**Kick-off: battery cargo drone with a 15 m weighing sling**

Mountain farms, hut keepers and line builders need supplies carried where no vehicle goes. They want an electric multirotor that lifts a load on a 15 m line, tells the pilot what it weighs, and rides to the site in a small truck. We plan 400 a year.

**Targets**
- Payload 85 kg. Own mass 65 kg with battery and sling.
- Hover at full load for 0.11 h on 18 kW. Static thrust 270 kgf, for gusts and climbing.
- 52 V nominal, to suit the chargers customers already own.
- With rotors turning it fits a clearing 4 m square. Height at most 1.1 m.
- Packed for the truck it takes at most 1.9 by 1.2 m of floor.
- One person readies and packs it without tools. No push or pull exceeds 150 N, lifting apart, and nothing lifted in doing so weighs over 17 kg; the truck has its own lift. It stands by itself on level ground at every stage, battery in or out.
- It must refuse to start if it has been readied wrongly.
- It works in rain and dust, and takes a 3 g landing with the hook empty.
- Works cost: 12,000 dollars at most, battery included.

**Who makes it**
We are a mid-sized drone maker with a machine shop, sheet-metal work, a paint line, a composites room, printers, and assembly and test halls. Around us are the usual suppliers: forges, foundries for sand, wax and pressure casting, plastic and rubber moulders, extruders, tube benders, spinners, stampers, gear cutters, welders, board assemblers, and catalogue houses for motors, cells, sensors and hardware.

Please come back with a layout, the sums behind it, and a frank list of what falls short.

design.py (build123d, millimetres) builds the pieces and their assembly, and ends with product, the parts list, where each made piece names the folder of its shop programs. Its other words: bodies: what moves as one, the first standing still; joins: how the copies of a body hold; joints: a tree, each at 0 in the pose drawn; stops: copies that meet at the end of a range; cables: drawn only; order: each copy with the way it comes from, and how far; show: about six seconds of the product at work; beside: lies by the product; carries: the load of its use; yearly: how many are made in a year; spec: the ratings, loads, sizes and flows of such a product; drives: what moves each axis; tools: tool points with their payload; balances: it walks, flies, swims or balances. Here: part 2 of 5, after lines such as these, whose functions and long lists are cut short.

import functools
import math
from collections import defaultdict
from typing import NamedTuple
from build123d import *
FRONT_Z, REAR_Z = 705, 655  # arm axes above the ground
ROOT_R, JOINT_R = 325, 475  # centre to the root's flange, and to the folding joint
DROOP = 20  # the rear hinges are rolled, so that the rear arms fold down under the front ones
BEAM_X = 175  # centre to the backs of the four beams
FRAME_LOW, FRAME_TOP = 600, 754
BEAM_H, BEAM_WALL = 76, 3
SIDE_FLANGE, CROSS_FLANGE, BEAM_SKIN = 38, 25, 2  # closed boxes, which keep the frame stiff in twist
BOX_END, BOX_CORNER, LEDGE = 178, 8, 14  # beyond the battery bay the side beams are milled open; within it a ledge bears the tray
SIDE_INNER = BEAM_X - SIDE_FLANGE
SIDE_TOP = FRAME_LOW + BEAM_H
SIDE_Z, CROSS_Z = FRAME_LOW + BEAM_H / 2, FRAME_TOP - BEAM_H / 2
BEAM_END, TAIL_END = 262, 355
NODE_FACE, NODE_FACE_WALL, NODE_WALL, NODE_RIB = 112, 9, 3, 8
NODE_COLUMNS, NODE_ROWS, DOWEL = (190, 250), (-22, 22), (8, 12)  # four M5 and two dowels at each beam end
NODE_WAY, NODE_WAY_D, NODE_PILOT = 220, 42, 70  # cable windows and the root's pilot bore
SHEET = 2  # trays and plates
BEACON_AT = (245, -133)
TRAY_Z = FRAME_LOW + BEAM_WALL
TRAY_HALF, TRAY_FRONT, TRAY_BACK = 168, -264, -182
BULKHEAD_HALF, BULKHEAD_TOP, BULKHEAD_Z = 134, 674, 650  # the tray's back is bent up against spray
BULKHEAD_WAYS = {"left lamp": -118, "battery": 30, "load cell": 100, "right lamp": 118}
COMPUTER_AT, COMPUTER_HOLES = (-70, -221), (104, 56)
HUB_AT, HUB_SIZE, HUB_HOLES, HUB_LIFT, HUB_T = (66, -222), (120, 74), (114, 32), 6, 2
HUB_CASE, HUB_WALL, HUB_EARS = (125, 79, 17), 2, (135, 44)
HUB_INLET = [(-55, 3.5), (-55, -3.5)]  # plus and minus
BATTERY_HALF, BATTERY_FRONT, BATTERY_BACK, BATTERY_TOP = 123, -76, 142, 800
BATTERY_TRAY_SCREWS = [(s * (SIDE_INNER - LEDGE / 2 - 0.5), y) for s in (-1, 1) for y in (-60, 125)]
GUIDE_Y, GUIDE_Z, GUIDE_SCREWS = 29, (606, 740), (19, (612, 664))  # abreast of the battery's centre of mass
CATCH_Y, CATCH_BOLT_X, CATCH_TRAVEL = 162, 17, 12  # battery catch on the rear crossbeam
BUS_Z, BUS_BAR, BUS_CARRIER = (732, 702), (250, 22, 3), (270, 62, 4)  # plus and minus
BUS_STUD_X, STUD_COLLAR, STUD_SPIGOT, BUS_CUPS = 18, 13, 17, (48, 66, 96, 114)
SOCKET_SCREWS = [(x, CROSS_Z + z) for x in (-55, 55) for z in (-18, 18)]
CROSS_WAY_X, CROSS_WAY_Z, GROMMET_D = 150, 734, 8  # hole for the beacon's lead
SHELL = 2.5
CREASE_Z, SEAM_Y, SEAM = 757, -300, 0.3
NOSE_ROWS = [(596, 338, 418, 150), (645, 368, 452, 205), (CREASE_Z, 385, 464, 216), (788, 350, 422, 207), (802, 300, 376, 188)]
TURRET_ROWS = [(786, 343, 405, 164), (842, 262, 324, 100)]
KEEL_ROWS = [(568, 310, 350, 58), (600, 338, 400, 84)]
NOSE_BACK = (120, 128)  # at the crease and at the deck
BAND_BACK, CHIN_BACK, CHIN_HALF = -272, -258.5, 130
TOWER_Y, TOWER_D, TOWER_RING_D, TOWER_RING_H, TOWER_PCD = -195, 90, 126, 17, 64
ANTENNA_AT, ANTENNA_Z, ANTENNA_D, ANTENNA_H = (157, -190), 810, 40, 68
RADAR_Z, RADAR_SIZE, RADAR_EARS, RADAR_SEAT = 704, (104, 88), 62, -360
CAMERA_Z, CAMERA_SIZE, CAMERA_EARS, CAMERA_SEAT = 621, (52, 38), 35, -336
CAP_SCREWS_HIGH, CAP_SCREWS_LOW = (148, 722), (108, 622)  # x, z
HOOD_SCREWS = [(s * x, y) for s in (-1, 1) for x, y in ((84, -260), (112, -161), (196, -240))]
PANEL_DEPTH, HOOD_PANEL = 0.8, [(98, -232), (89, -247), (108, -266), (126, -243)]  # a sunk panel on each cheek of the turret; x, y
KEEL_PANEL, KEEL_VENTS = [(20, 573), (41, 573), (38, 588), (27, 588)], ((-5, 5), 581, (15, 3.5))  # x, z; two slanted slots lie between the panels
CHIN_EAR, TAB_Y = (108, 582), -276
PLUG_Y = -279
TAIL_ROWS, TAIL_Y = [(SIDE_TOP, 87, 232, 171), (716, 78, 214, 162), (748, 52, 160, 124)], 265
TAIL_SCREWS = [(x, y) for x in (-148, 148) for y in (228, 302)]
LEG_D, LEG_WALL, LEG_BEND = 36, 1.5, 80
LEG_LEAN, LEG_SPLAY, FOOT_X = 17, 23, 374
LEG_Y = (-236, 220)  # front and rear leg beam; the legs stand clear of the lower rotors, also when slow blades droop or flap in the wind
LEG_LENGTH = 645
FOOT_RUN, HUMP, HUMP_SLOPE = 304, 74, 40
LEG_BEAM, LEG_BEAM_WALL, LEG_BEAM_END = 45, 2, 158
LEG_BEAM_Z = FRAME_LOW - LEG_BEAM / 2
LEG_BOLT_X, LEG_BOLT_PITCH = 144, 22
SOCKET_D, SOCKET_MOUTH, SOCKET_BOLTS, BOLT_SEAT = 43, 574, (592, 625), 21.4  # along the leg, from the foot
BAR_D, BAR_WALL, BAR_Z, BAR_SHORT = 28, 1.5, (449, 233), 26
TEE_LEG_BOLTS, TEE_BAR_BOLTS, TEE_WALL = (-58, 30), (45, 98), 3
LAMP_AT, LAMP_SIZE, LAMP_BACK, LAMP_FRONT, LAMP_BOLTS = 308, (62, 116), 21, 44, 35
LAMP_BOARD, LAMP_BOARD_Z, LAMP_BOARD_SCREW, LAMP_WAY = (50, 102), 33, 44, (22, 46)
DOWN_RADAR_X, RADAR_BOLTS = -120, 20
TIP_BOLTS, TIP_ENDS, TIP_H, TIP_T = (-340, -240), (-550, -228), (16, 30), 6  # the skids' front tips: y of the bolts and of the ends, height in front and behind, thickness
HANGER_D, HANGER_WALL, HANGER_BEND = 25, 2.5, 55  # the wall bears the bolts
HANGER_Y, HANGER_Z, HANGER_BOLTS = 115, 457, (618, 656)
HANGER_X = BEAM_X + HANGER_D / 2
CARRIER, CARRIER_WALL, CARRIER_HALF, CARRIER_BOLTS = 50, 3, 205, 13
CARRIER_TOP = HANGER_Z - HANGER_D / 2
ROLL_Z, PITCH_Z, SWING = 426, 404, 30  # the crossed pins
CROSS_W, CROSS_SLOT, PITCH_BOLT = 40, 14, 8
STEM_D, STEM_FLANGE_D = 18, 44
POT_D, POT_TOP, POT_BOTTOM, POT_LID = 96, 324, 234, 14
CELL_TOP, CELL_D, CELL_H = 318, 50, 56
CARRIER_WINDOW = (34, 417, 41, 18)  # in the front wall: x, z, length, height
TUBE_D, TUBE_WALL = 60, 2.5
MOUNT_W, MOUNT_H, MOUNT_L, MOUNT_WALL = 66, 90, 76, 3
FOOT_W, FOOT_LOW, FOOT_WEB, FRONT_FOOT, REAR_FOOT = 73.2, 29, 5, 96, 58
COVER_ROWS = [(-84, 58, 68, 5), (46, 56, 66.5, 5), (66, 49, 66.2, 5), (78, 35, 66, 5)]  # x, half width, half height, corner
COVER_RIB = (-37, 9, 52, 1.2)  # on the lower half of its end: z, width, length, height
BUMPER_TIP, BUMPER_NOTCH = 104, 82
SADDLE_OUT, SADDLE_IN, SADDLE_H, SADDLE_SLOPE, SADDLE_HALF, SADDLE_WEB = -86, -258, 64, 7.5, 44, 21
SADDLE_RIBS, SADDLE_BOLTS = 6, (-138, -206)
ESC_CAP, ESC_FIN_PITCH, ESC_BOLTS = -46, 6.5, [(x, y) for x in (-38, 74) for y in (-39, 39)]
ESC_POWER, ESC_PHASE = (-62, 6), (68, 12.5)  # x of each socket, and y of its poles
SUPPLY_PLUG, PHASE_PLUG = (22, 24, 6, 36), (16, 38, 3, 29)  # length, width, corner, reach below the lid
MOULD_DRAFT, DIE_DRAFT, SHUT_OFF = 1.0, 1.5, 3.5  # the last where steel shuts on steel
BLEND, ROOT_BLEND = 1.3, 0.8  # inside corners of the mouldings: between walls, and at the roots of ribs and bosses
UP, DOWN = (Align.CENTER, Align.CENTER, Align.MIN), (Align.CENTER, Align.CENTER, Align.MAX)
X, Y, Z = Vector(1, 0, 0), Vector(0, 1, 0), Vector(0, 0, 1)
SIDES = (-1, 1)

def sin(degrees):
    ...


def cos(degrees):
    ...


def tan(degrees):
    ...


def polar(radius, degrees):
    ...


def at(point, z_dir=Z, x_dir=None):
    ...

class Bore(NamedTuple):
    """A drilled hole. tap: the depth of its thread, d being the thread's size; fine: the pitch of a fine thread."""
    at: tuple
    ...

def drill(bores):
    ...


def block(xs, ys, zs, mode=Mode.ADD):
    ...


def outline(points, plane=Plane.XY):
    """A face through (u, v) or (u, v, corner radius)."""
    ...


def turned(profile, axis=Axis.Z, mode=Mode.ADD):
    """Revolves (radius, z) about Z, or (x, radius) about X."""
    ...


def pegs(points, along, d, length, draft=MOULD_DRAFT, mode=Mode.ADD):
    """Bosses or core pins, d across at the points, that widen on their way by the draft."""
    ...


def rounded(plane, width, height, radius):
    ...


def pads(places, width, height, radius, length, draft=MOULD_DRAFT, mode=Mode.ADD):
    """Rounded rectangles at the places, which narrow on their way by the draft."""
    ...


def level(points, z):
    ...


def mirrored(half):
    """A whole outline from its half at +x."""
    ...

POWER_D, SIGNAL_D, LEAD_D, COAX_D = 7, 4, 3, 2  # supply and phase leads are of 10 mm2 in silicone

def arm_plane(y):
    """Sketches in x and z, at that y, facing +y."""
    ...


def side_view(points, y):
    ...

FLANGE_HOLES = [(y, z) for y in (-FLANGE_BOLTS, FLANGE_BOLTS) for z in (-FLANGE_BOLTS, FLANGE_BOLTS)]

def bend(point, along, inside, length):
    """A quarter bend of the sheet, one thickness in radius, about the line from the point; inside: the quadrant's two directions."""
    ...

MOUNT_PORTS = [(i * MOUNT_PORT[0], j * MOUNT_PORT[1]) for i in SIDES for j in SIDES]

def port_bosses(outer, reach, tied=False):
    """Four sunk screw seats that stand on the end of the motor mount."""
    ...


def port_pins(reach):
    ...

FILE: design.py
@functools.cache
def cover_skin(wall=0.0):
    rows = [(x - wall * share, w - wall, h - wall, r - wall) for (x, w, h, r), share in zip(COVER_ROWS, (0, 0.2, 0.6, 1))]
    with BuildPart() as skin:
        loft([rounded(Plane.YZ.offset(x), 2 * w, 2 * h, r) for x, w, h, r in rows], ruled=True)
    return skin.part


def cover_openings():
    """They all widen toward the cover's back, so that the mould shuts off along their edges."""
    back, front, half, far = COVER_ROWS[0][0] - 1, MOUNT_L / 2 + 1, FOOT_W / 2 + 1, 100
    mouth = half + (front - back) * tan(SHUT_OFF)
    slot = outline([(back, -mouth), (front, -half, 2), (front, half, 2), (back, mouth)], Plane.XY.offset(55))
    with BuildPart() as openings:
        extrude([slot, Pos(0, 0, -far - 55) * slot], far - 55)  # for the motors' feet
        extrude(side_view([(back, -37), (-34, -27, 24), (-34, 27, 24), (back, 37)], -far), 2 * far)  # the flanks fork round the tube
        for s in SIDES:  # their corners slope; the top and bottom walls end bluntly
            extrude(side_view([(back, s * 46), (-48, s * 61), (-32, s * 63.5), (-12, s * far), (back, s * far)], -far), 2 * far)
    return openings.part


def make_mount_cover():
    with BuildPart() as room:
        add(cover_skin(SHELL))
        fillet(room.faces().sort_by(Axis.X)[-1].edges(), BLEND)
        pegs([(MOUNT_L / 2, y, z) for y, z in MOUNT_PORTS], X, 12, 45, mode=Mode.SUBTRACT)
        fillet(room.edges(Select.NEW), ROOT_BLEND)
    with BuildPart() as cover:
        add(cover_skin())
        add(room.part, mode=Mode.SUBTRACT)
        pads([at((COVER_ROWS[-1][0] - 0.5, 0, COVER_RIB[0]), X, Y)], *COVER_RIB[1:3], 2, COVER_RIB[3] + 0.5, 20)
        add(port_pins(45), mode=Mode.SUBTRACT)
        add(cover_openings(), mode=Mode.SUBTRACT)
    return cover.part


@functools.cache
def bumper_skin(wall=0.0):
    start, high, wide = MOUNT_L / 2, 50 - wall, 37 - wall
    with BuildPart() as skin:
        loft([rounded(Plane.YZ.offset(x), 2 * w, 2 * h, 6 - wall) for x, w, h in ((start, wide, high), (start + 22, wide - 1, high - 1), (BUMPER_NOTCH + 4, wide - 7, high - 11), (BUMPER_TIP - wall, wide - 9, high - 12))], ruled=True)
        with Locations(at((BUMPER_NOTCH + 31, 0, 0), Y)):
            Cylinder(31 + wall, 100, mode=Mode.SUBTRACT)
    return skin.part


def make_bumper():
    with BuildPart() as bumper:
        add(bumper_skin())
        add(bumper_skin(SHELL), mode=Mode.SUBTRACT)
        add(port_bosses(bumper_skin(SHELL / 2), 70, tied=True))
        add(port_pins(70), mode=Mode.SUBTRACT)
        fillet(bumper.edges(Select.NEW).filter_by(lambda e: e.center().X > MOUNT_L / 2 + 22), 0.4)  # no feather where the screws' wells run out on the slopes
    return bumper.part


SADDLE_GAP, SADDLE_FLANGE, SADDLE_WALL, SADDLE_SEAT = 0.2, 3.5, 2.5, 36.5
SADDLE_MID = (SADDLE_OUT + SADDLE_IN) / 2


def saddle_top(x):
    return SADDLE_H - (SADDLE_OUT - x) * tan(SADDLE_SLOPE)


def saddle_bay(x0, x1, less, y):
    return side_view([(x0, less - saddle_top(x0)), (x1, less - saddle_top(x1)), (x1, saddle_top(x1) - less), (x0, saddle_top(x0) - less)], y)


def esc_place(s):
    """The controller's seat on the saddle: above the arm for s = 1, below it for -1."""
    return Rot(90 - 90 * s, 0, 0) * Pos(SADDLE_MID, 0, saddle_top(SADDLE_MID)) * Rot(0, -SADDLE_SLOPE, 0)


SADDLE_BORES = [Bore(tuple((esc_place(s) * Pos(x, s * abs(y), 0)).position), Vector(sin(SADDLE_SLOPE), 0, -s * cos(SADDLE_SLOPE)), 4.5, SADDLE_FLANGE + 0.5) for s in SIDES for x, y in ESC_BOLTS if y > 0]


@functools.cache
def saddle_room():
    """What the mould's core forms: the tube's bed, and the cable duct with its windows."""
    with BuildPart() as room:
        extrude(saddle_bay(SADDLE_IN + SADDLE_WALL, SADDLE_OUT - SADDLE_WALL, SADDLE_FLANGE, 0), SADDLE_WEB, taper=MOULD_DRAFT)
        fillet(room.edges().filter_by(lambda e: e.center().Y > 1), BLEND)
        with Locations(at((SADDLE_MID, 0, 0), X)):
            Cylinder(TUBE_D / 2, 2 * (SADDLE_OUT - SADDLE_IN))
        for x, (length, width, _, _) in ((ESC_POWER[0], SUPPLY_PLUG), (ESC_PHASE[0], PHASE_PLUG)):  # the plugs stand in these
            pads([esc_place(s) * at((x, 0, 0), s * Y, X) for s in SIDES], length + 4, 20, 2, width / 2 + 1, SHUT_OFF)
        pads([at((SADDLE_OUT, 0, s * 37), Y, X) for s in SIDES], 12, 20, 2, SADDLE_WEB - 3, 3)
    return room.part


@functools.cache
def saddle_moulding():
    pitch = (SADDLE_OUT - SADDLE_IN - SADDLE_WALL) / (SADDLE_RIBS - 1)
    with BuildPart() as bays:
        for k in range(SADDLE_RIBS - 1):
            x = SADDLE_IN + SADDLE_WALL + k * pitch
            extrude(saddle_bay(x - 0.2, x + pitch - SADDLE_WALL + 0.2, SADDLE_FLANGE - 0.5, SADDLE_HALF + 1), SADDLE_HALF + 1 - SADDLE_WEB - SADDLE_WALL, dir=-Y, taper=0.8)
        with Locations(at((SADDLE_IN, 0, 0), X)):
            Cylinder(TUBE_D / 2 + SADDLE_WALL, SADDLE_OUT - SADDLE_IN, align=UP, mode=Mode.SUBTRACT)
        fillet(bays.edges().filter_by(lambda e: e.center().Y < SADDLE_HALF), BLEND)
        pegs([(x, SADDLE_SEAT, 0) for x in SADDLE_BOLTS], -Y, 11, 8, mode=Mode.SUBTRACT)
        fillet(bays.edges(Select.NEW), ROOT_BLEND)
    with BuildPart() as half:
        extrude(saddle_bay(SADDLE_IN - 0.6, SADDLE_OUT + 0.6, 0, SADDLE_GAP), SADDLE_HALF - SADDLE_GAP, taper=0.5)
        add(bays.part, mode=Mode.SUBTRACT)
        waves = [[(SADDLE_HALF + 2, -saddle_top(x) + 4), (SADDLE_HALF - 1, -saddle_top(x) + 6), (32, -saddle_top(x) / 2, 14), (41, 0, 20), (32, saddle_top(x) / 2, 14), (SADDLE_HALF - 1, saddle_top(x) - 6), (SADDLE_HALF + 2, saddle_top(x) - 4)] for x in (SADDLE_IN - 2, SADDLE_OUT + 2)]
        loft([outline(wave, Plane.YZ.offset(x)) for wave, x in zip(waves, (SADDLE_IN - 2, SADDLE_OUT + 2))], ruled=True, mode=Mode.SUBTRACT)  # the ribs dip on both sides of the tube
        pegs([(x, TUBE_D / 2 - 3, 0) for x in SADDLE_BOLTS], Y, 5.5, 12, mode=Mode.SUBTRACT)
        add(saddle_room(), mode=Mode.SUBTRACT)
    return half.part


def make_saddle_half():
    with BuildPart() as half:
        add(saddle_moulding())
        drill(SADDLE_BORES)
    return half.part


# ================================================================ centre frame
FACE_AT = ROOT_R * cos(45)


def on_face(side, z, depth=0.0):
    """A point of the corner at +x +y, measured along its arm face."""
    return (FACE_AT - depth * cos(45) - side * cos(45), FACE_AT - depth * cos(45) + side * cos(45), z)


NODE_OUTLINE = [(BEAM_X, BEAM_X), (on_face(-NODE_FACE / 2, 0)[0], BEAM_X), on_face(-NODE_FACE / 2, 0)[:2], on_face(NODE_FACE / 2, 0)[:2], (BEAM_X, on_face(NODE_FACE / 2, 0)[1])]
RIB_X, WALL_X, VOID_END = BEAM_X + NODE_RIB, BEAM_X + NODE_WALL, 2 * FACE_AT - NODE_FACE_WALL / cos(45) - BEAM_X - NODE_RIB
VOID_WALL = [(NODE_COLUMNS[0] + 6.5, RIB_X), (NODE_COLUMNS[0] + 8.5, WALL_X), (NODE_COLUMNS[1] - 8.5, WALL_X), (NODE_COLUMNS[1] - 6.5, RIB_X), (VOID_END - 4, RIB_X), (VOID_END - 4, RIB_X + 4)]
NODE_VOID = [(RIB_X, RIB_X), *VOID_WALL, *[(y, x) for x, y in reversed(VOID_WALL)]]
NODE_TOP_SCREWS = [on_face(0, 0, NODE_FACE_WALL / 2)[:2], (BEAM_X + 5, BEAM_X + 5)]
DIAGONAL = Vector(cos(45), cos(45), 0)
NODE_POCKETS = {FRONT_Z: (607, 651), REAR_Z: (714, 741)}  # the arm face is thinned where no flange lies on it


def flange_bolts(roll):
    return [(y * cos(roll) - z * sin(roll), y * sin(roll) + z * cos(roll)) for y, z in FLANGE_HOLES]


def node_bores(arm_z, roll):
    beams = [(c, z + r) for c in NODE_COLUMNS for z in (SIDE_Z, CROSS_Z) for r in NODE_ROWS]
    return [*[Bore((BEAM_X, c, z), X, 5, NODE_RIB + 1, tap=NODE_RIB + 1) for c, z in beams], *[Bore((c, BEAM_X, z), Y, 5, NODE_RIB + 1, tap=NODE_RIB + 1) for c, z in beams],
            *[Bore(p, along, DOWEL[0] - 0.02, NODE_RIB + 1, ream=True) for c in NODE_COLUMNS for z in (SIDE_Z, CROSS_Z) for p, along in (((BEAM_X, c, z), X), ((c, BEAM_X, z), Y))],
            *[Bore(on_face(y, arm_z + z), -DIAGONAL, 6, NODE_FACE_WALL + 3, tap=NODE_FACE_WALL + 3) for y, z in flange_bolts(roll)],
            *[Bore((x, y, FRAME_TOP), -Z, 4, 11.5, tap=9.5) for x, y in NODE_TOP_SCREWS]]


def corner_node(arm_z, roll):
    """An upright extrusion that ties a side beam, a crossbeam and an arm root together."""
    with BuildPart() as node:
        with BuildSketch(Plane.XY.offset(FRAME_LOW)):
            add(outline(NODE_OUTLINE))
            add(outline(NODE_VOID), mode=Mode.SUBTRACT)
        extrude(amount=FRAME_TOP - FRAME_LOW)
        ways = [Bore(p, along, NODE_WAY_D, NODE_WALL + 2) for z in (SIDE_Z, FRONT_Z) for p, along in (((BEAM_X, NODE_WAY, z), X), ((NODE_WAY, BEAM_X, z), Y))]
        low, high = NODE_POCKETS[arm_z]
        pads([at(on_face(0, (low + high) / 2), -DIAGONAL, Z)], high - low, NODE_FACE - 24, 9, NODE_FACE_WALL - NODE_WALL, 0, Mode.SUBTRACT)
        drill([*ways, Bore(on_face(0, arm_z), -DIAGONAL, NODE_PILOT, NODE_FACE_WALL), *node_bores(arm_z, roll)])
    return node.part


def make_front_node():
    return corner_node(FRONT_Z, 0)


def make_left_rear_node():
    return corner_node(REAR_Z, -DROOP)


def make_right_rear_node():
    return corner_node(REAR_Z, DROOP)


def box_section(flange, place, ledge=0):
    """The web lies at u = 0 and the box at -u; place turns (u, v) into a point."""
    h, inside = BEAM_H / 2, BEAM_H / 2 - BEAM_WALL
    outside = [(0, -h), (0, h), (-flange, h), *([(-flange, -inside), (-flange - ledge, -inside)] if ledge else []), (-flange - ledge, -h)]
    void = [(-BEAM_WALL, -inside), (-BEAM_WALL, inside), (BEAM_SKIN - flange, inside), (BEAM_SKIN - flange, -inside)]
    return Face(Wire.make_polygon([place(u, v) for u, v in outside]), [Wire.make_polygon([place(u, v) for u, v in void])])


CLINCH_HOLE, TAPPING_HOLE, KEY_HOLE, DOWEL_HOLE = {3: 4.2, 4: 5.4}, 3.4, 10, DOWEL[0] + 0.02  # the heads of the screws inside a box pass its key holes
LEG_BOLTS = [y + s * LEG_BOLT_PITCH / 2 for y in LEG_Y for s in SIDES]
SIDE_WINDOWS = (NODE_WAY, 308)
HANGER_SCREWS = [(j * HANGER_Y, z) for j in SIDES for z in HANGER_BOLTS]
GUIDE_HOLES = [(GUIDE_Y + j * GUIDE_SCREWS[0], z) for j in SIDES for z in GUIDE_SCREWS[1]]


def side_beam_bores(s):
    web = [*[(j * c, SIDE_Z + r) for j in SIDES for c in NODE_COLUMNS for r in NODE_ROWS], *HANGER_SCREWS]
    skin = [*[(*p, KEY_HOLE) for p in HANGER_SCREWS], *[(*p, TAPPING_HOLE) for p in GUIDE_HOLES]]
    low = [*[(LEG_BOLT_X, y, 5.5) for y in LEG_BOLTS], *[(x, y, 4.5) for x, y in BATTERY_TRAY_SCREWS if x > 0]]
    return [*[Bore((s * BEAM_X, y, z), -s * X, 5.5, BEAM_WALL) for y, z in web], *[Bore((s * BEAM_X, j * c, SIDE_Z), -s * X, DOWEL_HOLE, BEAM_WALL, ream=True) for j in SIDES for c in NODE_COLUMNS],
            *[Bore((s * SIDE_INNER, y, z), s * X, d, BEAM_SKIN) for y, z, d in skin], *[Bore((s * x, y, FRAME_LOW), Z, d, BEAM_WALL) for x, y, d in low],
            *[Bore((s * x, y, SIDE_TOP), -Z, CLINCH_HOLE[4], BEAM_WALL) for x, y in TAIL_SCREWS if x > 0]]


def side_beam_section(s, y=0):
    return box_section(SIDE_FLANGE, lambda u, v: (s * (BEAM_X + u), y, SIDE_Z + v), LEDGE)


def side_beam(s):
    with BuildPart() as beam:
        extrude(side_beam_section(s, -BEAM_END), BEAM_END + TAIL_END, dir=Y)
        for j in SIDES:
            block((s * (SIDE_INNER - LEDGE), s * SIDE_INNER), (j * BOX_END, j * TAIL_END), (FRAME_LOW, TRAY_Z), Mode.SUBTRACT)
            extrude(rounded(Plane((s * SIDE_INNER, j * (BOX_END + 100), SIDE_Z), Y, X), 200, BEAM_H - 2 * BEAM_WALL, BOX_CORNER), BEAM_SKIN, dir=s * X, mode=Mode.SUBTRACT)
        drill([*side_beam_bores(s), *[Bore((s * BEAM_X, y, SIDE_Z), -s * X, NODE_WAY_D, BEAM_WALL) for y in SIDE_WINDOWS]])
    return beam.part


def make_left_beam():
    return side_beam(-1)


def make_right_beam():
    return side_beam(1)


CROSS_INNER = CROSS_FLANGE - BEAM_X  # as it lies in front
CROSS_SCREWS = [(s * c, CROSS_Z + r) for s in SIDES for c in NODE_COLUMNS for r in NODE_ROWS]
STUDS = [(s * BUS_STUD_X, z) for s in SIDES for z in BUS_Z]
CROSS_BORES = [*[Bore((x, -BEAM_X, z), Y, 5.5, BEAM_WALL) for x, z in CROSS_SCREWS], *[Bore((x, CROSS_INNER, z), -Y, KEY_HOLE, BEAM_SKIN) for x, z in CROSS_SCREWS],
               *[Bore((s * c, -BEAM_X, CROSS_Z), Y, DOWEL_HOLE, BEAM_WALL, ream=True) for s in SIDES for c in NODE_COLUMNS],
               *[Bore((x, CROSS_INNER, z), -Y, TAPPING_HOLE, BEAM_SKIN) for x, z in SOCKET_SCREWS], *[Bore((s * CROSS_WAY_X, -BEAM_X, CROSS_WAY_Z), Y, GROMMET_D, CROSS_FLANGE) for s in SIDES],
               *[Bore((x, y, FRAME_TOP), -Z, 9, BEAM_WALL) for x, y in HOOD_SCREWS if y > -BEAM_X], *[Bore((s * CATCH_BOLT_X, -CATCH_Y, FRAME_TOP), -Z, 5.5, BEAM_H) for s in SIDES]]


def crossbeam_section():
    return box_section(CROSS_FLANGE, lambda u, v: (0, -BEAM_X - u, CROSS_Z + v))


def make_crossbeam():
    with BuildPart() as beam:
        extrude(crossbeam_section(), BEAM_END, both=True)
        drill([*CROSS_BORES, *[Bore((x, -BEAM_X, z), Y, STUD_SPIGOT + 0.5, CROSS_FLANGE) for x, z in STUDS]])
    return beam.part


TAB_HALF, TAB_LOW = 8, CAP_SCREWS_HIGH[1] - 9
TOP_HALF = [(BEACON_AT[0] - 40, -BEAM_X + CROSS_FLANGE, 8), (BEACON_AT[0] - 22, BEACON_AT[1] + 22, 14), (BEACON_AT[0] + 24, BEACON_AT[1] + 22, 14), (NODE_OUTLINE[2][0], -NODE_OUTLINE[2][1]), (186, TAB_Y + 2 * SHEET)]
TOP_WINDOWS = [[(-70, -254, 10), (70, -254, 10), (70, -180, 10), (-70, -180, 10)], *[[(s * 100, -250, 10), (s * 168, -250, 10), (s * 168, -177, 8), (s * 100, -177, 8)] for s in SIDES]]
TOP_HOLES = [*[(x, y, CLINCH_HOLE[4]) for x, y in HOOD_SCREWS], *[(s * x, -y, 4.5) for s in SIDES for x, y in NODE_TOP_SCREWS], *[(s * BEACON_AT[0], BEACON_AT[1], 8.5) for s in SIDES]]


def plate(points, z, windows=(), holes=()):
    with BuildSketch(Plane.XY.offset(z)) as sketch:
        add(outline(points))
        for window in windows:
            add(outline(window), mode=Mode.SUBTRACT)
        for x, y, d in holes:
            with Locations((x, y)):
                Circle(d / 2, mode=Mode.SUBTRACT)
    return sketch.sketch


def make_top_plate():
    with BuildPart() as top:
        extrude(plate(mirrored(TOP_HALF), FRAME_TOP, TOP_WINDOWS, TOP_HOLES), SHEET, dir=Z)
        for s in SIDES:  # two tabs take the nose cap's upper screws
            x = s * CAP_SCREWS_HIGH[0]
            bend((x - TAB_HALF, TAB_Y + 2 * SHEET, FRAME_TOP - SHEET), X, (Z, -Y), 2 * TAB_HALF)
            block((x - TAB_HALF, x + TAB_HALF), (TAB_Y, TAB_Y + SHEET), (TAB_LOW, FRAME_TOP - SHEET))
            drill([Bore((x, TAB_Y, CAP_SCREWS_HIGH[1]), Y, CLINCH_HOLE[4], SHEET)])
    return top.part


def make_node_cap():
    corners = [(x, y, 2) for x, y in NODE_OUTLINE]
    with BuildPart() as cap:
        extrude(plate(corners, FRAME_TOP, holes=[(x, y, 4.5) for x, y in NODE_TOP_SCREWS]), SHEET, dir=Z)
    return cap.part


def corners(centre, size, radius=None):
    return [(centre[0] + i * size[0] / 2, centre[1] + j * size[1] / 2, *([radius] if radius else [])) for i, j in ((1, 1), (-1, 1), (-1, -1), (1, -1))]


TRAY_HOLES = [*[(s * LEG_BOLT_X, y, 5.5) for s in SIDES for y in LEG_BOLTS[:2]], *[(x, y, CLINCH_HOLE[3]) for x, y in corners(COMPUTER_AT, COMPUTER_HOLES) + corners(HUB_AT, HUB_EARS)]]

TRAY_EAR, BULKHEAD_Y = -BOX_END - BOX_CORNER - 1, TRAY_BACK + SHEET  # the ears lie in the open ends of the side beams
TRAY_SIDE = [(TRAY_HALF, TRAY_FRONT, 4), (TRAY_HALF, TRAY_EAR, 4), (BULKHEAD_HALF, TRAY_EAR, 2), (BULKHEAD_HALF, TRAY_BACK)]


def make_avionics_tray():
    with BuildPart() as tray:
        extrude(plate(mirrored(TRAY_SIDE), TRAY_Z, holes=TRAY_HOLES), SHEET, dir=Z)
        bend((-BULKHEAD_HALF, TRAY_BACK, TRAY_Z + 2 * SHEET), X, (-Z, Y), 2 * BULKHEAD_HALF)
        block((-BULKHEAD_HALF, BULKHEAD_HALF), (BULKHEAD_Y, BULKHEAD_Y + SHEET), (TRAY_Z + 2 * SHEET, BULKHEAD_TOP))
        drill([Bore((x, BULKHEAD_Y, BULKHEAD_Z), Y, GROMMET_D, SHEET) for x in BULKHEAD_WAYS.values()])
    return tray.part


def make_battery_tray():
    middle, length = (BATTERY_FRONT + BATTERY_BACK) / 2, BATTERY_BACK - BATTERY_FRONT + 4
    with BuildPart() as tray:
        extrude(plate(corners((0, middle), (2 * SIDE_INNER - 2, length), 4), TRAY_Z, [corners((0, middle + s * (length / 4 - 4)), (200, length / 2 - 26), 15) for s in SIDES],
                      [(x, y, CLINCH_HOLE[4]) for x, y in BATTERY_TRAY_SCREWS]), SHEET, dir=Z)
    return tray.part


GUIDE_GROOVE, GUIDE_FLARE, GUIDE_WALL, GUIDE_W, GUIDE_PLAY = 19.7, (4, 25), 3, 50, 0.3
GUIDE_L = GUIDE_Z[1] - GUIDE_Z[0]


def make_battery_guide():
    """Lies on a side beam's inner wall, with y upward; its flared groove takes the battery's rib long before the contacts meet."""
    inner = [(GUIDE_GROOVE / 2, 2, 1), (GUIDE_GROOVE / 2, GUIDE_L - GUIDE_FLARE[1], 10), (GUIDE_GROOVE / 2 + GUIDE_FLARE[0], GUIDE_L - 2, 1)]
    cheek = [*inner, *[(x + GUIDE_WALL, y, r) for x, y, r in reversed(inner)]]
    with BuildPart() as guide:
        pads([Pos(0, GUIDE_L / 2, 0)], GUIDE_W, GUIDE_L, 4, GUIDE_WALL)
        for s in SIDES:
            extrude(outline([(s * x, y, r) for x, y, r in cheek[::-s]], Plane.XY.offset(GUIDE_WALL)), SIDE_INNER - BATTERY_HALF - GUIDE_WALL - 1.5, dir=Z, taper=0.6)
        fillet([edge for root in guide.faces().filter_by(Plane.XY).sort_by(Axis.Z)[1].inner_wires() for edge in root.edges()], BLEND)
        pegs([(y - GUIDE_Y, z - GUIDE_Z[0], 0) for y, z in GUIDE_HOLES], Z, 4.5, GUIDE_WALL, mode=Mode.SUBTRACT)
    return guide.part


def make_bus_carrier():
    with BuildPart() as carrier:
        extrude(plate(corners((0, 0), BUS_CARRIER[:2], 6), 0, holes=[(x, z - CROSS_Z, STUD_COLLAR + 0.6) for x, z in STUDS]), BUS_CARRIER[2], dir=Z)
    return carrier.part


CUP_XS = [0, *[s * x for s in SIDES for x in BUS_CUPS]]


def make_bus_bar():
    with BuildPart() as bar:
        extrude(plate(corners((0, 0), BUS_BAR[:2], 3), 0, holes=[*[(s * BUS_STUD_X, 0, 6.6) for s in SIDES], *[(x, 0, 6.1) for x in CUP_XS]]), BUS_BAR[2], dir=Z)
    return bar.part


BOOT_WALL, BOOT_DEPTH, BOOT_GRIP, BOOT_LIFT = 1.5, 16, 0.6, 0.5  # it is stretched 6% across the bar, and its rim stays off the carrier


def make_bus_boot():
    """Is pushed over a bus bar and its terminals; the leads are sealed in it with silicone."""
    inside = [size - 2 * BOOT_GRIP for size in BUS_BAR[:2]]
    with BuildPart() as boot:
        pads([Pos()], *[size + 2 * BOOT_WALL for size in inside], 3 + BOOT_WALL, BOOT_DEPTH + BOOT_WALL)
        pads([Pos()], *inside, 3, BOOT_DEPTH, mode=Mode.SUBTRACT)
        pegs([(x, 0, BOOT_DEPTH) for x in CUP_XS if x], Z, POWER_D + 0.4, BOOT_WALL, mode=Mode.SUBTRACT)
        pegs([(0, 0, BOOT_DEPTH)], Z, FUSE[0] - 0.4, BOOT_WALL, mode=Mode.SUBTRACT)  # grips the feed fuse
    return boot.part


def make_hub_case():
    """The hub board lies on its four posts, and is potted up to the collars of its sockets."""
    length, width, height = HUB_CASE
    with BuildPart() as case:
        pads([Pos()], length, width, 5, height, 0.6)
        pads([Pos(0, s * HUB_EARS[1] / 2, 0) for s in SIDES], HUB_EARS[0] + 8, 12, 4, HUB_WALL)
        pads([at((0, 0, height), -Z, X)], length - 2 * HUB_WALL + 0.2, width - 2 * HUB_WALL + 0.2, 3, height - HUB_WALL, 0.6, Mode.SUBTRACT)
        fillet(case.faces().filter_by(Plane.XY).sort_by(SortBy.AREA)[-2].edges(), HUB_WALL / 2)
        pegs(level(corners((0, 0), HUB_HOLES), HUB_LIFT), -Z, 5, HUB_LIFT - 1)
        pegs(level(corners((0, 0), HUB_HOLES), HUB_LIFT + HUB_T + 1), -Z, 2.8, HUB_T + 1)
        pegs(level(corners((0, 0), HUB_EARS), 0), Z, 3.4, HUB_WALL, mode=Mode.SUBTRACT)
    return case.part


def make_hub_board():
    with BuildPart() as board:
        extrude(plate(corners((0, 0), HUB_SIZE, 3), 0, holes=[*[(x, y, 3.2) for x, y in corners((0, 0), HUB_HOLES)], *[(x, y, 1.4) for x, y in HUB_INLET]]), HUB_T, dir=Z)
    return board.part


# ================================================================ nose and tail
def facets(rows, ways):
    """The planes between successive rows; ways: (column, x, y) of each upright facet."""
    planes = []
    for low, high in zip(rows, rows[1:]):
        for column, x, y in ways:
            way = Vector(x, y, 0)
            a, b = low[column] / way.length, high[column] / way.length
            planes.append((way.normalized() * a + Z * low[0], (way.normalized() * (high[0] - low[0]) + Z * (a - b)).normalized()))
    return planes


def faceted(planes, wall=0.0, radius=0.0):
    """What lies behind all the planes, by a wall's thickness, with its edges rounded."""
    with BuildPart() as body:
        with Locations((0, 0, FRONT_Z)):
            Box(1000, 1000, 500)
        for point, normal in planes:
            split(bisect_by=Plane(Vector(point) - Vector(normal).normalized() * wall, z_dir=normal), keep=Keep.BOTTOM)
        if radius:
            fillet(body.edges(), radius)
    return body.part


FRONT_WAYS = [(1, 0, -1), (2, 1, -1), (2, -1, -1), (3, 1, 0), (3, -1, 0)]
BELLY_SLOPE = Vector(0, -sin(MOULD_DRAFT), -cos(MOULD_DRAFT))
DECK_Z = TURRET_ROWS[-1][0]


@functools.cache
def nose_skin(wall=0.0, radius=0.0):
    back = Plane((0, -NOSE_BACK[0], CREASE_Z), z_dir=(0, DECK_Z - CREASE_Z, NOSE_BACK[1] - NOSE_BACK[0]))
    keel_sides = [(point + Y * SEAM_Y, normal - Y * sin(2)) for point, normal in facets(KEEL_ROWS, FRONT_WAYS[3:])]
    with BuildPart() as skin:
        add(faceted([*facets(NOSE_ROWS, FRONT_WAYS), ((0, 0, NOSE_ROWS[-1][0]), Z), ((0, SEAM_Y, NOSE_ROWS[0][0]), BELLY_SLOPE), ((0, 0, 0), Y)], wall, radius))
        pegs([(s * ANTENNA_AT[0], ANTENNA_AT[1], ANTENNA_Z - wall) for s in SIDES], -Z, ANTENNA_D + 4 - 2 * wall, 18, 8)
        if radius:  # the antennas' seats are blended at the top inside, and at the root outside
            fillet(skin.edges().group_by(Axis.Z)[-1], radius)
        elif not wall:
            fillet(skin.edges(Select.NEW), BLEND)
        add(faceted([*facets(TURRET_ROWS, FRONT_WAYS), ((0, 0, DECK_Z), Z), ((0, 0, TURRET_ROWS[0][0] - 2 * wall), -Z), ((0, -10, 0), Y)], wall, radius))
        add(faceted([*facets(KEEL_ROWS, FRONT_WAYS[:3]), *keel_sides, ((0, SEAM_Y, KEEL_ROWS[0][0]), BELLY_SLOPE), ((0, 0, KEEL_ROWS[1][0] + 2 * wall), Z), ((0, CHIN_BACK + 10, 0), Y)], wall, radius))
        split(bisect_by=back.offset(-wall), keep=Keep.BOTTOM)
        if radius:
            fillet(skin.faces().sort_by(Axis.Y)[-1].edges(), radius)
    return skin.part


def nose_shell():
    with BuildPart() as shell:
        add(nose_skin())
        add(nose_skin(SHELL, BLEND), mode=Mode.SUBTRACT)
    return shell.part


def sunk_panels(points, plane, depth):
    """What a panel and its mirror image take out of the skin; the points lie in the plane, which faces the mould's cavity."""
    with BuildPart() as panels:
        for s in SIDES:
            extrude(outline([(s * u, v) for u, v in points[::s]], plane), depth, dir=plane.z_dir, taper=-3)
        add(nose_skin(PANEL_DEPTH), mode=Mode.SUBTRACT)
    return panels.part


def sunk_bosses(points, along, reach, skin, d=12.2):
    with BuildPart() as bosses:
        pegs(points, along, d, reach, 0.6)
        add(skin, mode=Mode.INTERSECT)
    return bosses.part


def sunk_holes(points, along, reach, d=4.5, head=8.2):
    with BuildPart() as pins:
        pegs([Vector(p) + along * 3 for p in points], along, head, reach, 0.6)
        pegs(points, along, d, 3.5)
    return pins.part


CAP_Y = SEAM_Y - SEAM
CAP_SCREWS = [(s * x, CAP_Y, z) for x, z in (CAP_SCREWS_HIGH, CAP_SCREWS_LOW) for s in SIDES]
SENSOR_SCREWS = [(s * x, y, z) for x, y, z in ((RADAR_EARS, RADAR_SEAT, RADAR_Z), (CAMERA_EARS, CAMERA_SEAT, CAMERA_Z)) for s in SIDES]


def cap_windows():
    """For the radar and the camera, and the keel's two vents."""
    with BuildPart() as windows:
        pads([at((0, RADAR_SEAT, RADAR_Z), -Y, X)], *RADAR_SIZE, 7, 40, -1)
        pads([at((0, CAMERA_SEAT, CAMERA_Z), -Y, X)], *CAMERA_SIZE, 10, 45, -1)
        xs, z, size = KEEL_VENTS
        pads([at((x, SEAM_Y - 8, z), -Y, X + Z) for x in xs], *size, 1.5, 25, -1)
    return windows.part


@functools.cache
def make_nose_cap():
    with BuildPart() as cap:
        add(nose_shell())
        split(bisect_by=Plane((0, CAP_Y, 0), z_dir=Y), keep=Keep.BOTTOM)
        add(sunk_bosses(CAP_SCREWS, -Y, 50, nose_skin(SHELL / 2)))
        fillet(cap.edges(Select.NEW), ROOT_BLEND)
        add(sunk_bosses(SENSOR_SCREWS, -Y, 30, nose_skin(SHELL / 2), 7))
        fillet(cap.edges(Select.NEW), ROOT_BLEND)
        pegs([(x, y - 10, z) for x, y, z in SENSOR_SCREWS], Y, 2.3, 10, 0.5, Mode.SUBTRACT)
        add([cap_windows(), sunk_holes(CAP_SCREWS, -Y, 50)], mode=Mode.SUBTRACT)
        add(sunk_panels(KEEL_PANEL, Plane.XZ.offset(8 - SEAM_Y), 30), mode=Mode.SUBTRACT)
    return cap.part


TOWER_SCREWS = [(x, TOWER_Y + y) for x, y in (polar(TOWER_PCD / 2, a) for a in range(45, 360, 90))]


def hood_openings():
    with BuildPart() as openings:
        add(sunk_holes(level(HOOD_SCREWS, FRAME_TOP + SHEET), Z, 90))
        pegs(level(TOWER_SCREWS, DECK_Z - SHELL), Z, 4.5, 4, mode=Mode.ADD)
        pegs([(0, TOWER_Y, DECK_Z - SHELL)], Z, 30, 4)
        pegs([(s * ANTENNA_AT[0], ANTENNA_AT[1], ANTENNA_Z - SHELL) for s in SIDES], Z, 12.5, 4)
    return openings.part


HOOD_FRONT = Plane((0, SEAM_Y, CREASE_Z), z_dir=(0, -cos(0.6), sin(0.6)))


@functools.cache
def make_hood():
    with BuildPart() as hood:
        add(nose_shell())
        split(bisect_by=Plane.XY.offset(CREASE_Z + SEAM), keep=Keep.TOP)
        split(bisect_by=HOOD_FRONT, keep=Keep.BOTTOM)
        add(sunk_bosses(level(HOOD_SCREWS, FRAME_TOP + SHEET), Z, 90, nose_skin(SHELL / 2)))
        fillet(hood.edges(Select.NEW), ROOT_BLEND)
        add(hood_openings(), mode=Mode.SUBTRACT)
        add(sunk_panels(HOOD_PANEL, Plane.XY.offset(NOSE_ROWS[-1][0]), DECK_Z - NOSE_ROWS[-1][0]), mode=Mode.SUBTRACT)
    return hood.part


CHIN_BORES = [Bore((0, PLUG_Y, KEEL_ROWS[0][0] - 2), Z, 12.5, 6)]


def chin_extent():
    with BuildPart() as extent:
        block((-300, 300), (SEAM_Y, BAND_BACK), (500, CREASE_Z))
        extrude(outline([(-CHIN_HALF, BAND_BACK), (CHIN_HALF, BAND_BACK), (CHIN_HALF - 8, CHIN_BACK), (8 - CHIN_HALF, CHIN_BACK)], Plane.XY.offset(500)), FRAME_LOW - 500)
    return extent.part


@functools.cache
def chin_moulding():
    with BuildPart() as chin:
        add(nose_shell())
        add(chin_extent(), mode=Mode.INTERSECT)
        for (x, z), end, hole in ((CAP_SCREWS_HIGH, TAB_Y, 4.5), (CAP_SCREWS_LOW, SEAM_Y + 16, 3.3)):  # bosses for the cap's screws
            with BuildPart(mode=Mode.PRIVATE) as ties:
                pegs([(s * x, end, z) for s in SIDES], -Y, 9, end - SEAM_Y)
                pads([at((s * (x + 22), SEAM_Y, z), Y, X) for s in SIDES], 40, 2.6, 0.6, end - SEAM_Y - 2, 0.6)
                fillet(ties.edges(Select.NEW).filter_by(lambda e: e.center().Y > SEAM_Y + 1), ROOT_BLEND)
                add(nose_skin(SHELL / 2), mode=Mode.INTERSECT)
            add(ties.part)
            fillet(chin.edges(Select.NEW).filter_by(lambda e: e.center().Y > SEAM_Y + 1), ROOT_BLEND)
            pegs([(s * x, SEAM_Y, z) for s in SIDES], Y, hole, end - SEAM_Y, 0.5, Mode.SUBTRACT)
        pads([at((s * CHIN_EAR[0], CHIN_BACK, CHIN_EAR[1] + 3), -Y, X) for s in SIDES], 18, 22, 3, 3)
        pegs([(s * CHIN_EAR[0], CHIN_BACK, CHIN_EAR[1]) for s in SIDES], -Y, 4.5, 3, mode=Mode.SUBTRACT)
    return chin.part


def make_chin_band():
    with BuildPart() as chin:
        add(chin_moulding())
        drill(CHIN_BORES)
    return chin.part


def make_tower_ring():
    r, top = TOWER_RING_D / 2, TOWER_RING_H
    with BuildPart() as ring:
        turned([(15, 0), (TOWER_D / 2 + 3.2, 0), (TOWER_D / 2 + 3.5, top - SHELL, BLEND), (r - 9.3, top - SHELL, BLEND), (r - 3.2, 5, BLEND), (r - 2.6, 0), (r, 0), (r, SHELL), (r - 0.8, 6), (r - 8, top, 3),
                (TOWER_D / 2 + 0.8, top), (TOWER_D / 2 + 0.5, SHELL, BLEND), (15.1, SHELL)])
        pegs([(x, y - TOWER_Y, 0) for x, y in TOWER_SCREWS], Z, 4.5, SHELL, mode=Mode.SUBTRACT)
    return ring.part


@functools.cache
def tail_skin(wall=0.0, radius=0.0):
    ways = [(1, 0, -1), (1, 0, 1), *[(2, i, j) for i in SIDES for j in SIDES], (3, 1, 0), (3, -1, 0)]
    return faceted([*facets(TAIL_ROWS, ways), ((0, 0, TAIL_ROWS[-1][0]), Z), ((0, 0, SIDE_TOP - 2 * wall), -Z)], wall, radius)


TAIL_SEATS = [(x, y - TAIL_Y, SIDE_TOP) for x, y in TAIL_SCREWS]


def make_tail_cover():
    with BuildPart() as tail:
        add(tail_skin())
        add(tail_skin(SHELL, BLEND), mode=Mode.SUBTRACT)
        add(sunk_bosses(TAIL_SEATS, Z, 70, tail_skin(SHELL / 2)))
        fillet(tail.edges(Select.NEW), ROOT_BLEND)
        add(sunk_holes(TAIL_SEATS, Z, 70), mode=Mode.SUBTRACT)
    return tail.part


# ================================================================ landing gear
LEG_UP = Vector(-sin(LEG_LEAN), 0, cos(LEG_LEAN))  # of a right leg, in its trestle
LEG_DROP = LEG_BEAM_Z - LEG_D / 2
FOOT_Z = LEG_BEAM_Z - LEG_DROP / cos(LEG_SPLAY)


def splay(hand):
    """A turn about the leg beam's axis."""
    return Pos(0, 0, LEG_BEAM_Z) * Rot(hand * LEG_SPLAY, 0, 0) * Pos(0, 0, -LEG_BEAM_Z)


def turn(place, way):
    return (place * Pos(way)).position - place.position


TRESTLES = [Pos(0, y, 0) * splay(j) for y, j in zip(LEG_Y, SIDES)]  # front and rear: two legs and their crossbar lie in the plane y = 0 of each


def on_leg(distance, y=0.0):
    """A point on the axis of a right leg, measured up from the foot, in its trestle."""
    return Vector(FOOT_X, y, FOOT_Z) + LEG_UP * distance


def leg_at(z):
    return (z - FOOT_Z) / cos(LEG_LEAN)


SKID_PLACE = at((FOOT_X, sum(LEG_Y) / 2, LEG_D / 2), Y.cross(turn(TRESTLES[0], LEG_UP)), Y)  # of the right skid
SKID_HALF = (LEG_Y[1] - LEG_Y[0]) / 2 + LEG_DROP * tan(LEG_SPLAY)
SKID_TOP = (SKID_PLACE.inverse() * TRESTLES[1] * Pos(on_leg(LEG_LENGTH))).position
SKID_PATH = mirrored([(SKID_TOP.X, SKID_TOP.Y), (SKID_HALF, 0), (SKID_HALF - FOOT_RUN, 0), (SKID_HALF - FOOT_RUN - HUMP / tan(HUMP_SLOPE), HUMP)])[::-1]
LAMP_HOLES, LAMP_SLEEVE = [LAMP_AT + s * LAMP_BOLTS for s in SIDES], (5.3, 8, 35)  # keeps the screws from crushing the leg


def skid_bores(hand=1):
    """Square to each trestle; hand is -1 for the mirrored skid."""
    holes = [(k, d, -1, 5.5, LEG_D) for k, z in enumerate(BAR_Z) for d in (*SOCKET_BOLTS, *[leg_at(z) + b for b in TEE_LEG_BOLTS], *(LAMP_HOLES if k == 0 else []))]
    bores = []
    for k, distance, side, d, depth in [*holes, *[(0, d, 1, LAMP_SLEEVE[1] + 0.2, LEG_D / 4) for d in LAMP_HOLES]]:
        frame = SKID_PLACE.inverse() * TRESTLES[k]
        p, way = (frame * Pos(on_leg(distance, side * LEG_D / 2))).position, turn(frame, -side * Y)
        bores.append(Bore((p.X, p.Y, hand * p.Z), Vector(way.X, way.Y, hand * way.Z), d, depth))
    frame = SKID_PLACE.inverse()
    for y in TIP_BOLTS:  # level, from the inboard side
        p, way = (frame * Pos(FOOT_X - LEG_D / 2, y, LEG_D / 2)).position, turn(frame, X)
        bores += [Bore((p.X, p.Y, hand * p.Z), Vector(way.X, way.Y, hand * way.Z), d, depth) for d, depth in ((5.5, LEG_D), (LAMP_SLEEVE[1] + 0.2, LEG_D / 4))]
    return bores


def bent_tube(points, radius, d, wall):
    with BuildLine() as path:
        FilletPolyline(*points, radius=radius)
    with BuildSketch(mode=Mode.PRIVATE) as ring:
        Circle(d / 2)
        Circle(d / 2 - wall, mode=Mode.SUBTRACT)
    for edge in path.wire().order_edges():
        start, way = edge @ 0, edge % 0
        section = at(start, way, Z) * ring.face()
        if edge.geom_type == GeomType.LINE:
            extrude(section, edge.length, dir=way)
        else:
            revolve(section, Axis(edge.arc_center, (start - edge.arc_center).cross(way)), math.degrees(edge.length / radius))


def skid(hand):
    """Lies in x and y; the front leg is at -x."""
    with BuildPart() as tube:
        bent_tube(SKID_PATH, LEG_BEND, LEG_D, LEG_WALL)
        drill(skid_bores(hand))
    return tube.part


def make_skid():
    return skid(1)


def make_mirrored_skid():
    return skid(-1)


def make_skid_tip():
    """Lies flat against the outside of a skid's foot, and bears on the ground ahead of the front leg."""
    (front, back), (low, high) = TIP_ENDS, TIP_H
    with BuildPart() as tip:
        extrude(outline([(back, 0), (front, 0, 10), (front, low, 4), (TIP_BOLTS[0] - 10, high), (back, high)], Plane.YZ), TIP_T / 2, both=True)
        drill([Bore((-TIP_T / 2, y, LEG_D / 2), X, 5.5, TIP_T) for y in TIP_BOLTS])
    return tip.part


SOCKET_PLUG = LEG_BEAM - 2 * LEG_BEAM_WALL - 0.6
PLUG_END, PLUG_WEB, PLUG_SHOULDER, PLUG_POCKETS = 120, 3.5, LEG_BEAM_END + 4, ((123.5, 139.5), (148.5, 158))  # the bolts pass the rib between the pockets
POCKET_H, POCKET_SHIFT = 25, 5  # the pockets are drawn square to the trestle


def socket_bores(hand):
    return [*[Bore(tuple(on_leg(d, -BOLT_SEAT - 1)), Y, 5.5, 2 * BOLT_SEAT + 2) for d in SOCKET_BOLTS],
            *[Bore(tuple((splay(hand) * Pos(LEG_BOLT_X, s * LEG_BOLT_PITCH / 2, FRAME_LOW)).position), turn(splay(hand), -Z), 5.5, LEG_BEAM) for s in SIDES]]


def leg_socket_body(hand):
    """Drawn in its trestle; the plug is turned back by the splay, to fit the level leg beam."""
    def square(x, size):
        return splay(hand) * rounded(Plane.YZ.offset(x).shift_origin((x, 0, LEG_BEAM_Z)), size, size, 3)

    with BuildPart() as socket:
        with Locations(at(on_leg(SOCKET_MOUTH), LEG_UP)):
            Cylinder(SOCKET_D / 2 - 0.5, 110, align=UP)
            Cylinder(SOCKET_D / 2 + 1, 7, align=UP)
        block((PLUG_SHOULDER - 1, on_leg(leg_at(FRAME_LOW)).X), (4 - LEG_BEAM / 2, LEG_BEAM / 2 - 4), (FRAME_LOW - LEG_BEAM + 4, FRAME_LOW + 5))
        with Locations(*[at(on_leg(d), Y) for d in SOCKET_BOLTS]):
            Cylinder(6, 2 * BOLT_SEAT)
        split(bisect_by=Plane(splay(hand) * Pos(0, 0, FRAME_LOW)), keep=Keep.BOTTOM)
        split(bisect_by=Plane.YZ.offset(LEG_BEAM_END + 1), keep=Keep.TOP)
        extrude(square(LEG_BEAM_END, LEG_BEAM), PLUG_SHOULDER - LEG_BEAM_END, dir=X)
        extrude(square(PLUG_END, SOCKET_PLUG), LEG_BEAM_END - PLUG_END, dir=X)
        with Locations(at(on_leg(SOCKET_MOUTH), LEG_UP)):
            Cylinder(LEG_D / 2 + 0.2, LEG_LENGTH - SOCKET_MOUTH, align=UP, mode=Mode.SUBTRACT)
        for x0, x1 in PLUG_POCKETS:
            pads([at(((x0 + x1 - 0.5) / 2, s * PLUG_WEB / 2, LEG_BEAM_Z + s * hand * POCKET_SHIFT), s * Y, X) for s in SIDES], x1 - x0 - 0.5, POCKET_H, 3, SOCKET_PLUG, 0, Mode.SUBTRACT)
    return socket.part


def leg_socket(hand):
    with BuildPart() as socket:
        add(leg_socket_body(hand))
        drill(socket_bores(hand))
    return socket.part


def make_leg_socket():
    return leg_socket(1)


def make_mirrored_leg_socket():
    return leg_socket(-1)


LEG_BEAM_BORES = [*[Bore((i * LEG_BOLT_X, j * LEG_BOLT_PITCH / 2, LEG_BEAM / 2), -Z, 5.5, LEG_BEAM) for i in SIDES for j in SIDES],
                  *[Bore((s * x, j * LEG_BEAM / 2, z), -j * Y, size, LEG_BEAM_WALL) for x, z, d in ((CHIN_EAR[0], CHIN_EAR[1] - LEG_BEAM_Z, 4.5), (RADAR_BOLTS, 0, 5.5))
                    for s in SIDES for j, size in zip(SIDES, (d, 10))]]  # the heads of these screws pass the inboard wall


def make_leg_beam():
    with BuildPart() as beam:
        with BuildSketch(Plane.YZ):
            RectangleRounded(LEG_BEAM, LEG_BEAM, LEG_BEAM_WALL + 1)
            RectangleRounded(LEG_BEAM - 2 * LEG_BEAM_WALL, LEG_BEAM - 2 * LEG_BEAM_WALL, 1, mode=Mode.SUBTRACT)
        extrude(amount=LEG_BEAM_END, both=True)
        drill(LEG_BEAM_BORES)
    return beam.part


def bar_half(z):
    return on_leg(leg_at(z)).X - BAR_SHORT


def bar_bores(z):
    return [Bore((s * (on_leg(leg_at(z)).X - d), -BAR_D / 2, 0), Y, 5.5, BAR_D) for s in SIDES for d in TEE_BAR_BOLTS]


RADAR_SLEEVE, RADAR_XS = (5.3, 8, 26), [DOWN_RADAR_X + s * RADAR_BOLTS for s in SIDES]  # keeps the screws from crushing the bar
FRONT_BAR_BORES = bar_bores(BAR_Z[0])
RADAR_WAY = Vector(0, cos(LEG_SPLAY), -sin(LEG_SPLAY))  # level, in the rear trestle
REAR_BAR_BORES = [*bar_bores(BAR_Z[1]), *[Bore(tuple(X * x - RADAR_WAY * BAR_D / 2), RADAR_WAY, d, depth) for x in RADAR_XS for d, depth in ((5.5, BAR_D), (RADAR_SLEEVE[1] + 0.2, BAR_D / 4))]]


def crossbar(z, bores):
    with BuildPart() as bar:
        with BuildSketch(Plane.YZ):
            Circle(BAR_D / 2)
            Circle(BAR_D / 2 - BAR_WALL, mode=Mode.SUBTRACT)
        extrude(amount=bar_half(z), both=True)
        drill(bores)
    return bar.part


def make_front_bar():
    return crossbar(BAR_Z[0], FRONT_BAR_BORES)


def make_rear_bar():
    return crossbar(BAR_Z[1], REAR_BAR_BORES)


TEE_GAP, TEE_GUSSET, TEE_ENDS = 0.2, 4, (TEE_LEG_BOLTS[0] - 14, TEE_LEG_BOLTS[1] + 14, TEE_BAR_BOLTS[1] + 14)
TEE_BOLTS = [*[LEG_UP * d for d in TEE_LEG_BOLTS], *[-X * d for d in TEE_BAR_BOLTS]]


def tee_beds():
    with BuildPart() as beds:
        with Locations(at((0, 0, 0), LEG_UP)):
            Cylinder(LEG_D / 2, 200)
        with Locations(at((0, 0, 0), -X)):
            Cylinder(BAR_D / 2, TEE_ENDS[2] + 10, align=UP)
    return beds.part


def sleeve(along, d, start, end):
    """A sleeve with a bead at each end; its end faces are coned for draft."""
    r = d / 2 + TEE_WALL
    profile = outline([(0, start - 1), (r + 1, start), (r + 1, start + 5), (r, start + 7), (r, end - 7), (r + 1, end - 5), (r + 1, end), (0, end + 1)], Plane.XZ)
    revolve(at((0, 0, 0), along, Y) * profile, Axis((0, 0, 0), along))


@functools.cache
def make_tee_half():
    low = LEG_UP * (TEE_ENDS[0] + 12)
    with BuildPart() as half:
        sleeve(LEG_UP, LEG_D, *TEE_ENDS[:2])
        sleeve(-X, BAR_D, -8, TEE_ENDS[2])
        fillet(half.edges(Select.NEW), 2 * BLEND)
        extrude(side_view([(0, 0), (-92, 0), (-92, -15), (-30, -26, 30), (low.X - 18, low.Z - 6), (low.X, low.Z)], 0), TEE_GUSSET, taper=2)  # gusset
        fillet(half.edges(Select.NEW).filter_by(lambda e: e.bounding_box().min.Y > TEE_GUSSET - 0.01), BLEND)
        pegs([p + Y * BOLT_SEAT for p in TEE_BOLTS], -Y, 11, 10, 3)
        split(bisect_by=arm_plane(TEE_GAP), keep=Keep.TOP)
        split(bisect_by=Plane((-TEE_ENDS[2], 0, 0), z_dir=(cos(0.6), -sin(0.6), 0)), keep=Keep.TOP)  # flat for the gate
        add(tee_beds(), mode=Mode.SUBTRACT)
        pegs([p + Y * 10 for p in TEE_BOLTS], Y, 5.5, BOLT_SEAT - 10, mode=Mode.SUBTRACT)
    return half.part


def make_mirrored_tee_half():
    with BuildPart() as half:
        add(mirror(make_tee_half(), Plane.XZ, mode=Mode.PRIVATE))
    return half.part


LENS = (LAMP_SIZE[0] - 6, LAMP_SIZE[1] - 6, 2)


def lamp_room():
    with BuildPart() as room:
        pads([at((0, 0, LAMP_FRONT), -Z, X)], LAMP_SIZE[0] - 9, LAMP_SIZE[1] - 9, 4, LAMP_FRONT - LAMP_BACK - SHELL)
        fillet(room.edges().group_by(Axis.Z)[0], BLEND)
        pads([at((0, 0, LAMP_FRONT), -Z, X)], LENS[0] + 0.5, LENS[1] + 0.5, 5, LENS[2], 2)
        pegs([(0, s * LAMP_BOARD_SCREW, LAMP_BOARD_Z) for s in SIDES], -Z, 6.5, LAMP_BOARD_Z - LAMP_BACK, mode=Mode.SUBTRACT)
        pegs([(0, s * LAMP_BOARD_SCREW, LAMP_BOARD_Z - 9.5) for s in SIDES], Z, 2.3, 10, 0.5)
        pegs([(0, s * LAMP_BOLTS, LAMP_BACK + SHELL + 6) for s in SIDES], -Z, 13, 7, mode=Mode.SUBTRACT)
        for s in SIDES:  # the nuts lie captive, so that the sealed lamp comes off from behind
            extrude(Pos(0, s * LAMP_BOLTS) * outline([polar(4.75, a) for a in range(0, 360, 60)], Plane.XY.offset(LAMP_BACK + SHELL)), 7, taper=-MOULD_DRAFT)
        pegs([(0, s * LAMP_BOLTS, LAMP_BACK) for s in SIDES], Z, 5.5, 4)
        pegs([(*LAMP_WAY, LAMP_BACK)], Z, 3.4, 4)  # the lead and the screws are bedded in silicone
    return room.part


def make_lamp_housing():
    with BuildPart() as housing:
        pads([at((0, 0, LAMP_FRONT), -Z, X)], *LAMP_SIZE, 8, LAMP_FRONT - LAMP_BACK, 3)
        pads([at((0, s * LAMP_BOLTS + k, LAMP_BACK + 1), -Z, X) for s in SIDES for k in (-5.5, 5.5)], 42, 3, 1, 17)  # ribs that straddle the leg
        fillet(housing.edges(Select.NEW), ROOT_BLEND)
        with Locations(at((0, 0, 0), Y)):
            Cylinder(LEG_D / 2, LAMP_SIZE[1], mode=Mode.SUBTRACT)
        add(lamp_room(), mode=Mode.SUBTRACT)
    return housing.part


def make_lamp_lens():
    with BuildPart() as lens:
        extrude(rounded(Plane.XY, *LENS[:2], 5), LENS[2])
    return lens.part


def make_lamp_board():
    with BuildPart() as board:
        extrude(plate(corners((0, 0), LAMP_BOARD, 4), 0, holes=[(0, s * LAMP_BOARD_SCREW, 3.2) for s in SIDES]), 1.6, dir=Z)
    return board.part


# ================================================================ sling
HANGER_RISE = SIDE_TOP - 6 - HANGER_Z
HANGER_PATH = [(-HANGER_Y, HANGER_RISE), (-HANGER_Y, 0), (HANGER_Y, 0), (HANGER_Y, HANGER_RISE)]
HANGER_BORES = [*[Bore((s * HANGER_Y, z - HANGER_Z, -HANGER_D / 2), Z, 5.5, HANGER_D) for s in SIDES for z in HANGER_BOLTS],
                *[Bore((s * CARRIER_BOLTS, -HANGER_D / 2, 0), Y, 5.5, HANGER_D) for s in SIDES]]


def make_hanger():
    with BuildPart() as hanger:
        bent_tube(HANGER_PATH, HANGER_BEND, HANGER_D, HANGER_WALL)
        drill(HANGER_BORES)
    return hanger.part


CARRIER_SECTION = mirrored([(CARRIER / 2, 0), (CARRIER / 2, -CARRIER), (CARRIER / 2 - CARRIER_WALL, -CARRIER), (CARRIER / 2 - CARRIER_WALL, -CARRIER_WALL)])
CARRIER_BORES = [*[Bore((i * HANGER_X, j * CARRIER_BOLTS, 0), -Z, 5.5, CARRIER_WALL) for i in SIDES for j in SIDES], Bore((0, -CARRIER / 2, ROLL_Z - CARRIER_TOP), Y, 10.05, CARRIER, ream=True)]


def make_carrier():
    with BuildPart() as carrier:
        extrude(outline(CARRIER_SECTION, Plane.YZ), CARRIER_HALF, both=True)
        drill(CARRIER_BORES)
        x, z, *size = CARRIER_WINDOW
        with BuildSketch(Plane((x, -CARRIER / 2, z - CARRIER_TOP), X, Y)):
            SlotOverall(*size)
        extrude(amount=CARRIER_WALL, mode=Mode.SUBTRACT)
    return carrier.part


CROSS_L, CROSS_DROP = CARRIER - 2 * CARRIER_WALL - 0.6, ROLL_Z - PITCH_Z
CROSS_OUTLINE = mirrored([(6, 10.5), (CROSS_W / 2, -2), (CROSS_W / 2, -CROSS_DROP - 10), (CROSS_SLOT / 2, -CROSS_DROP - 10), (CROSS_SLOT / 2, -8.5)])  # x, z
CROSS_BLOCK_BORES = [Bore((0, -CROSS_L / 2, 0), Y, 10.05, CROSS_L, ream=True), Bore((-CROSS_W / 2, 0, -CROSS_DROP), X, PITCH_BOLT + 0.05, CROSS_W, ream=True)]


def make_gimbal_cross():
    with BuildPart() as cross:
        extrude(side_view(CROSS_OUTLINE, -CROSS_L / 2), CROSS_L)
        drill(CROSS_BLOCK_BORES)
    return cross.part


STEM_FLAT, STEM_NECK, STEM_STUD = CROSS_SLOT - 0.3, 22, 20
STEM_SEAT = POT_TOP - PITCH_Z
STEM_PROFILE = [(0, 8), (STEM_D / 2 - 3, 8), (STEM_D / 2, 5), (STEM_D / 2, STEM_SEAT + 14), (STEM_FLANGE_D / 2, STEM_SEAT + 4), (STEM_FLANGE_D / 2, STEM_SEAT),
                (4.7, STEM_SEAT), (4.7, STEM_SEAT - 4), (6, STEM_SEAT - 4), (6, STEM_SEAT - STEM_STUD + 1.2), (4.8, STEM_SEAT - STEM_STUD), (0, STEM_SEAT - STEM_STUD)]
STEM_BORES = [Bore((-STEM_FLAT / 2, 0, 0), X, PITCH_BOLT + 0.05, STEM_FLAT, ream=True)]


def make_stem():
    with BuildPart() as stem:
        turned(STEM_PROFILE)
        for s in SIDES:
            block((s * STEM_FLAT / 2, s * STEM_D), (-STEM_D, STEM_D), (-STEM_NECK, 10), Mode.SUBTRACT)
        drill(STEM_BORES)
    return stem.part


POT_SEAT, POT_SCREW_Z = POT_D / 2 - SHELL - 0.1, -8

LID_PROFILE = [(6.25, 0), (POT_D / 2 - 0.5, 0), (POT_D / 2, -0.5), (POT_D / 2, -2.5), (POT_SEAT, -2.5), (POT_SEAT, 0.5 - POT_LID), (POT_SEAT - 0.5, -POT_LID), (POT_SEAT - 6, -POT_LID), (POT_SEAT - 6, CELL_TOP - POT_TOP), (6.25, CELL_TOP - POT_TOP)]
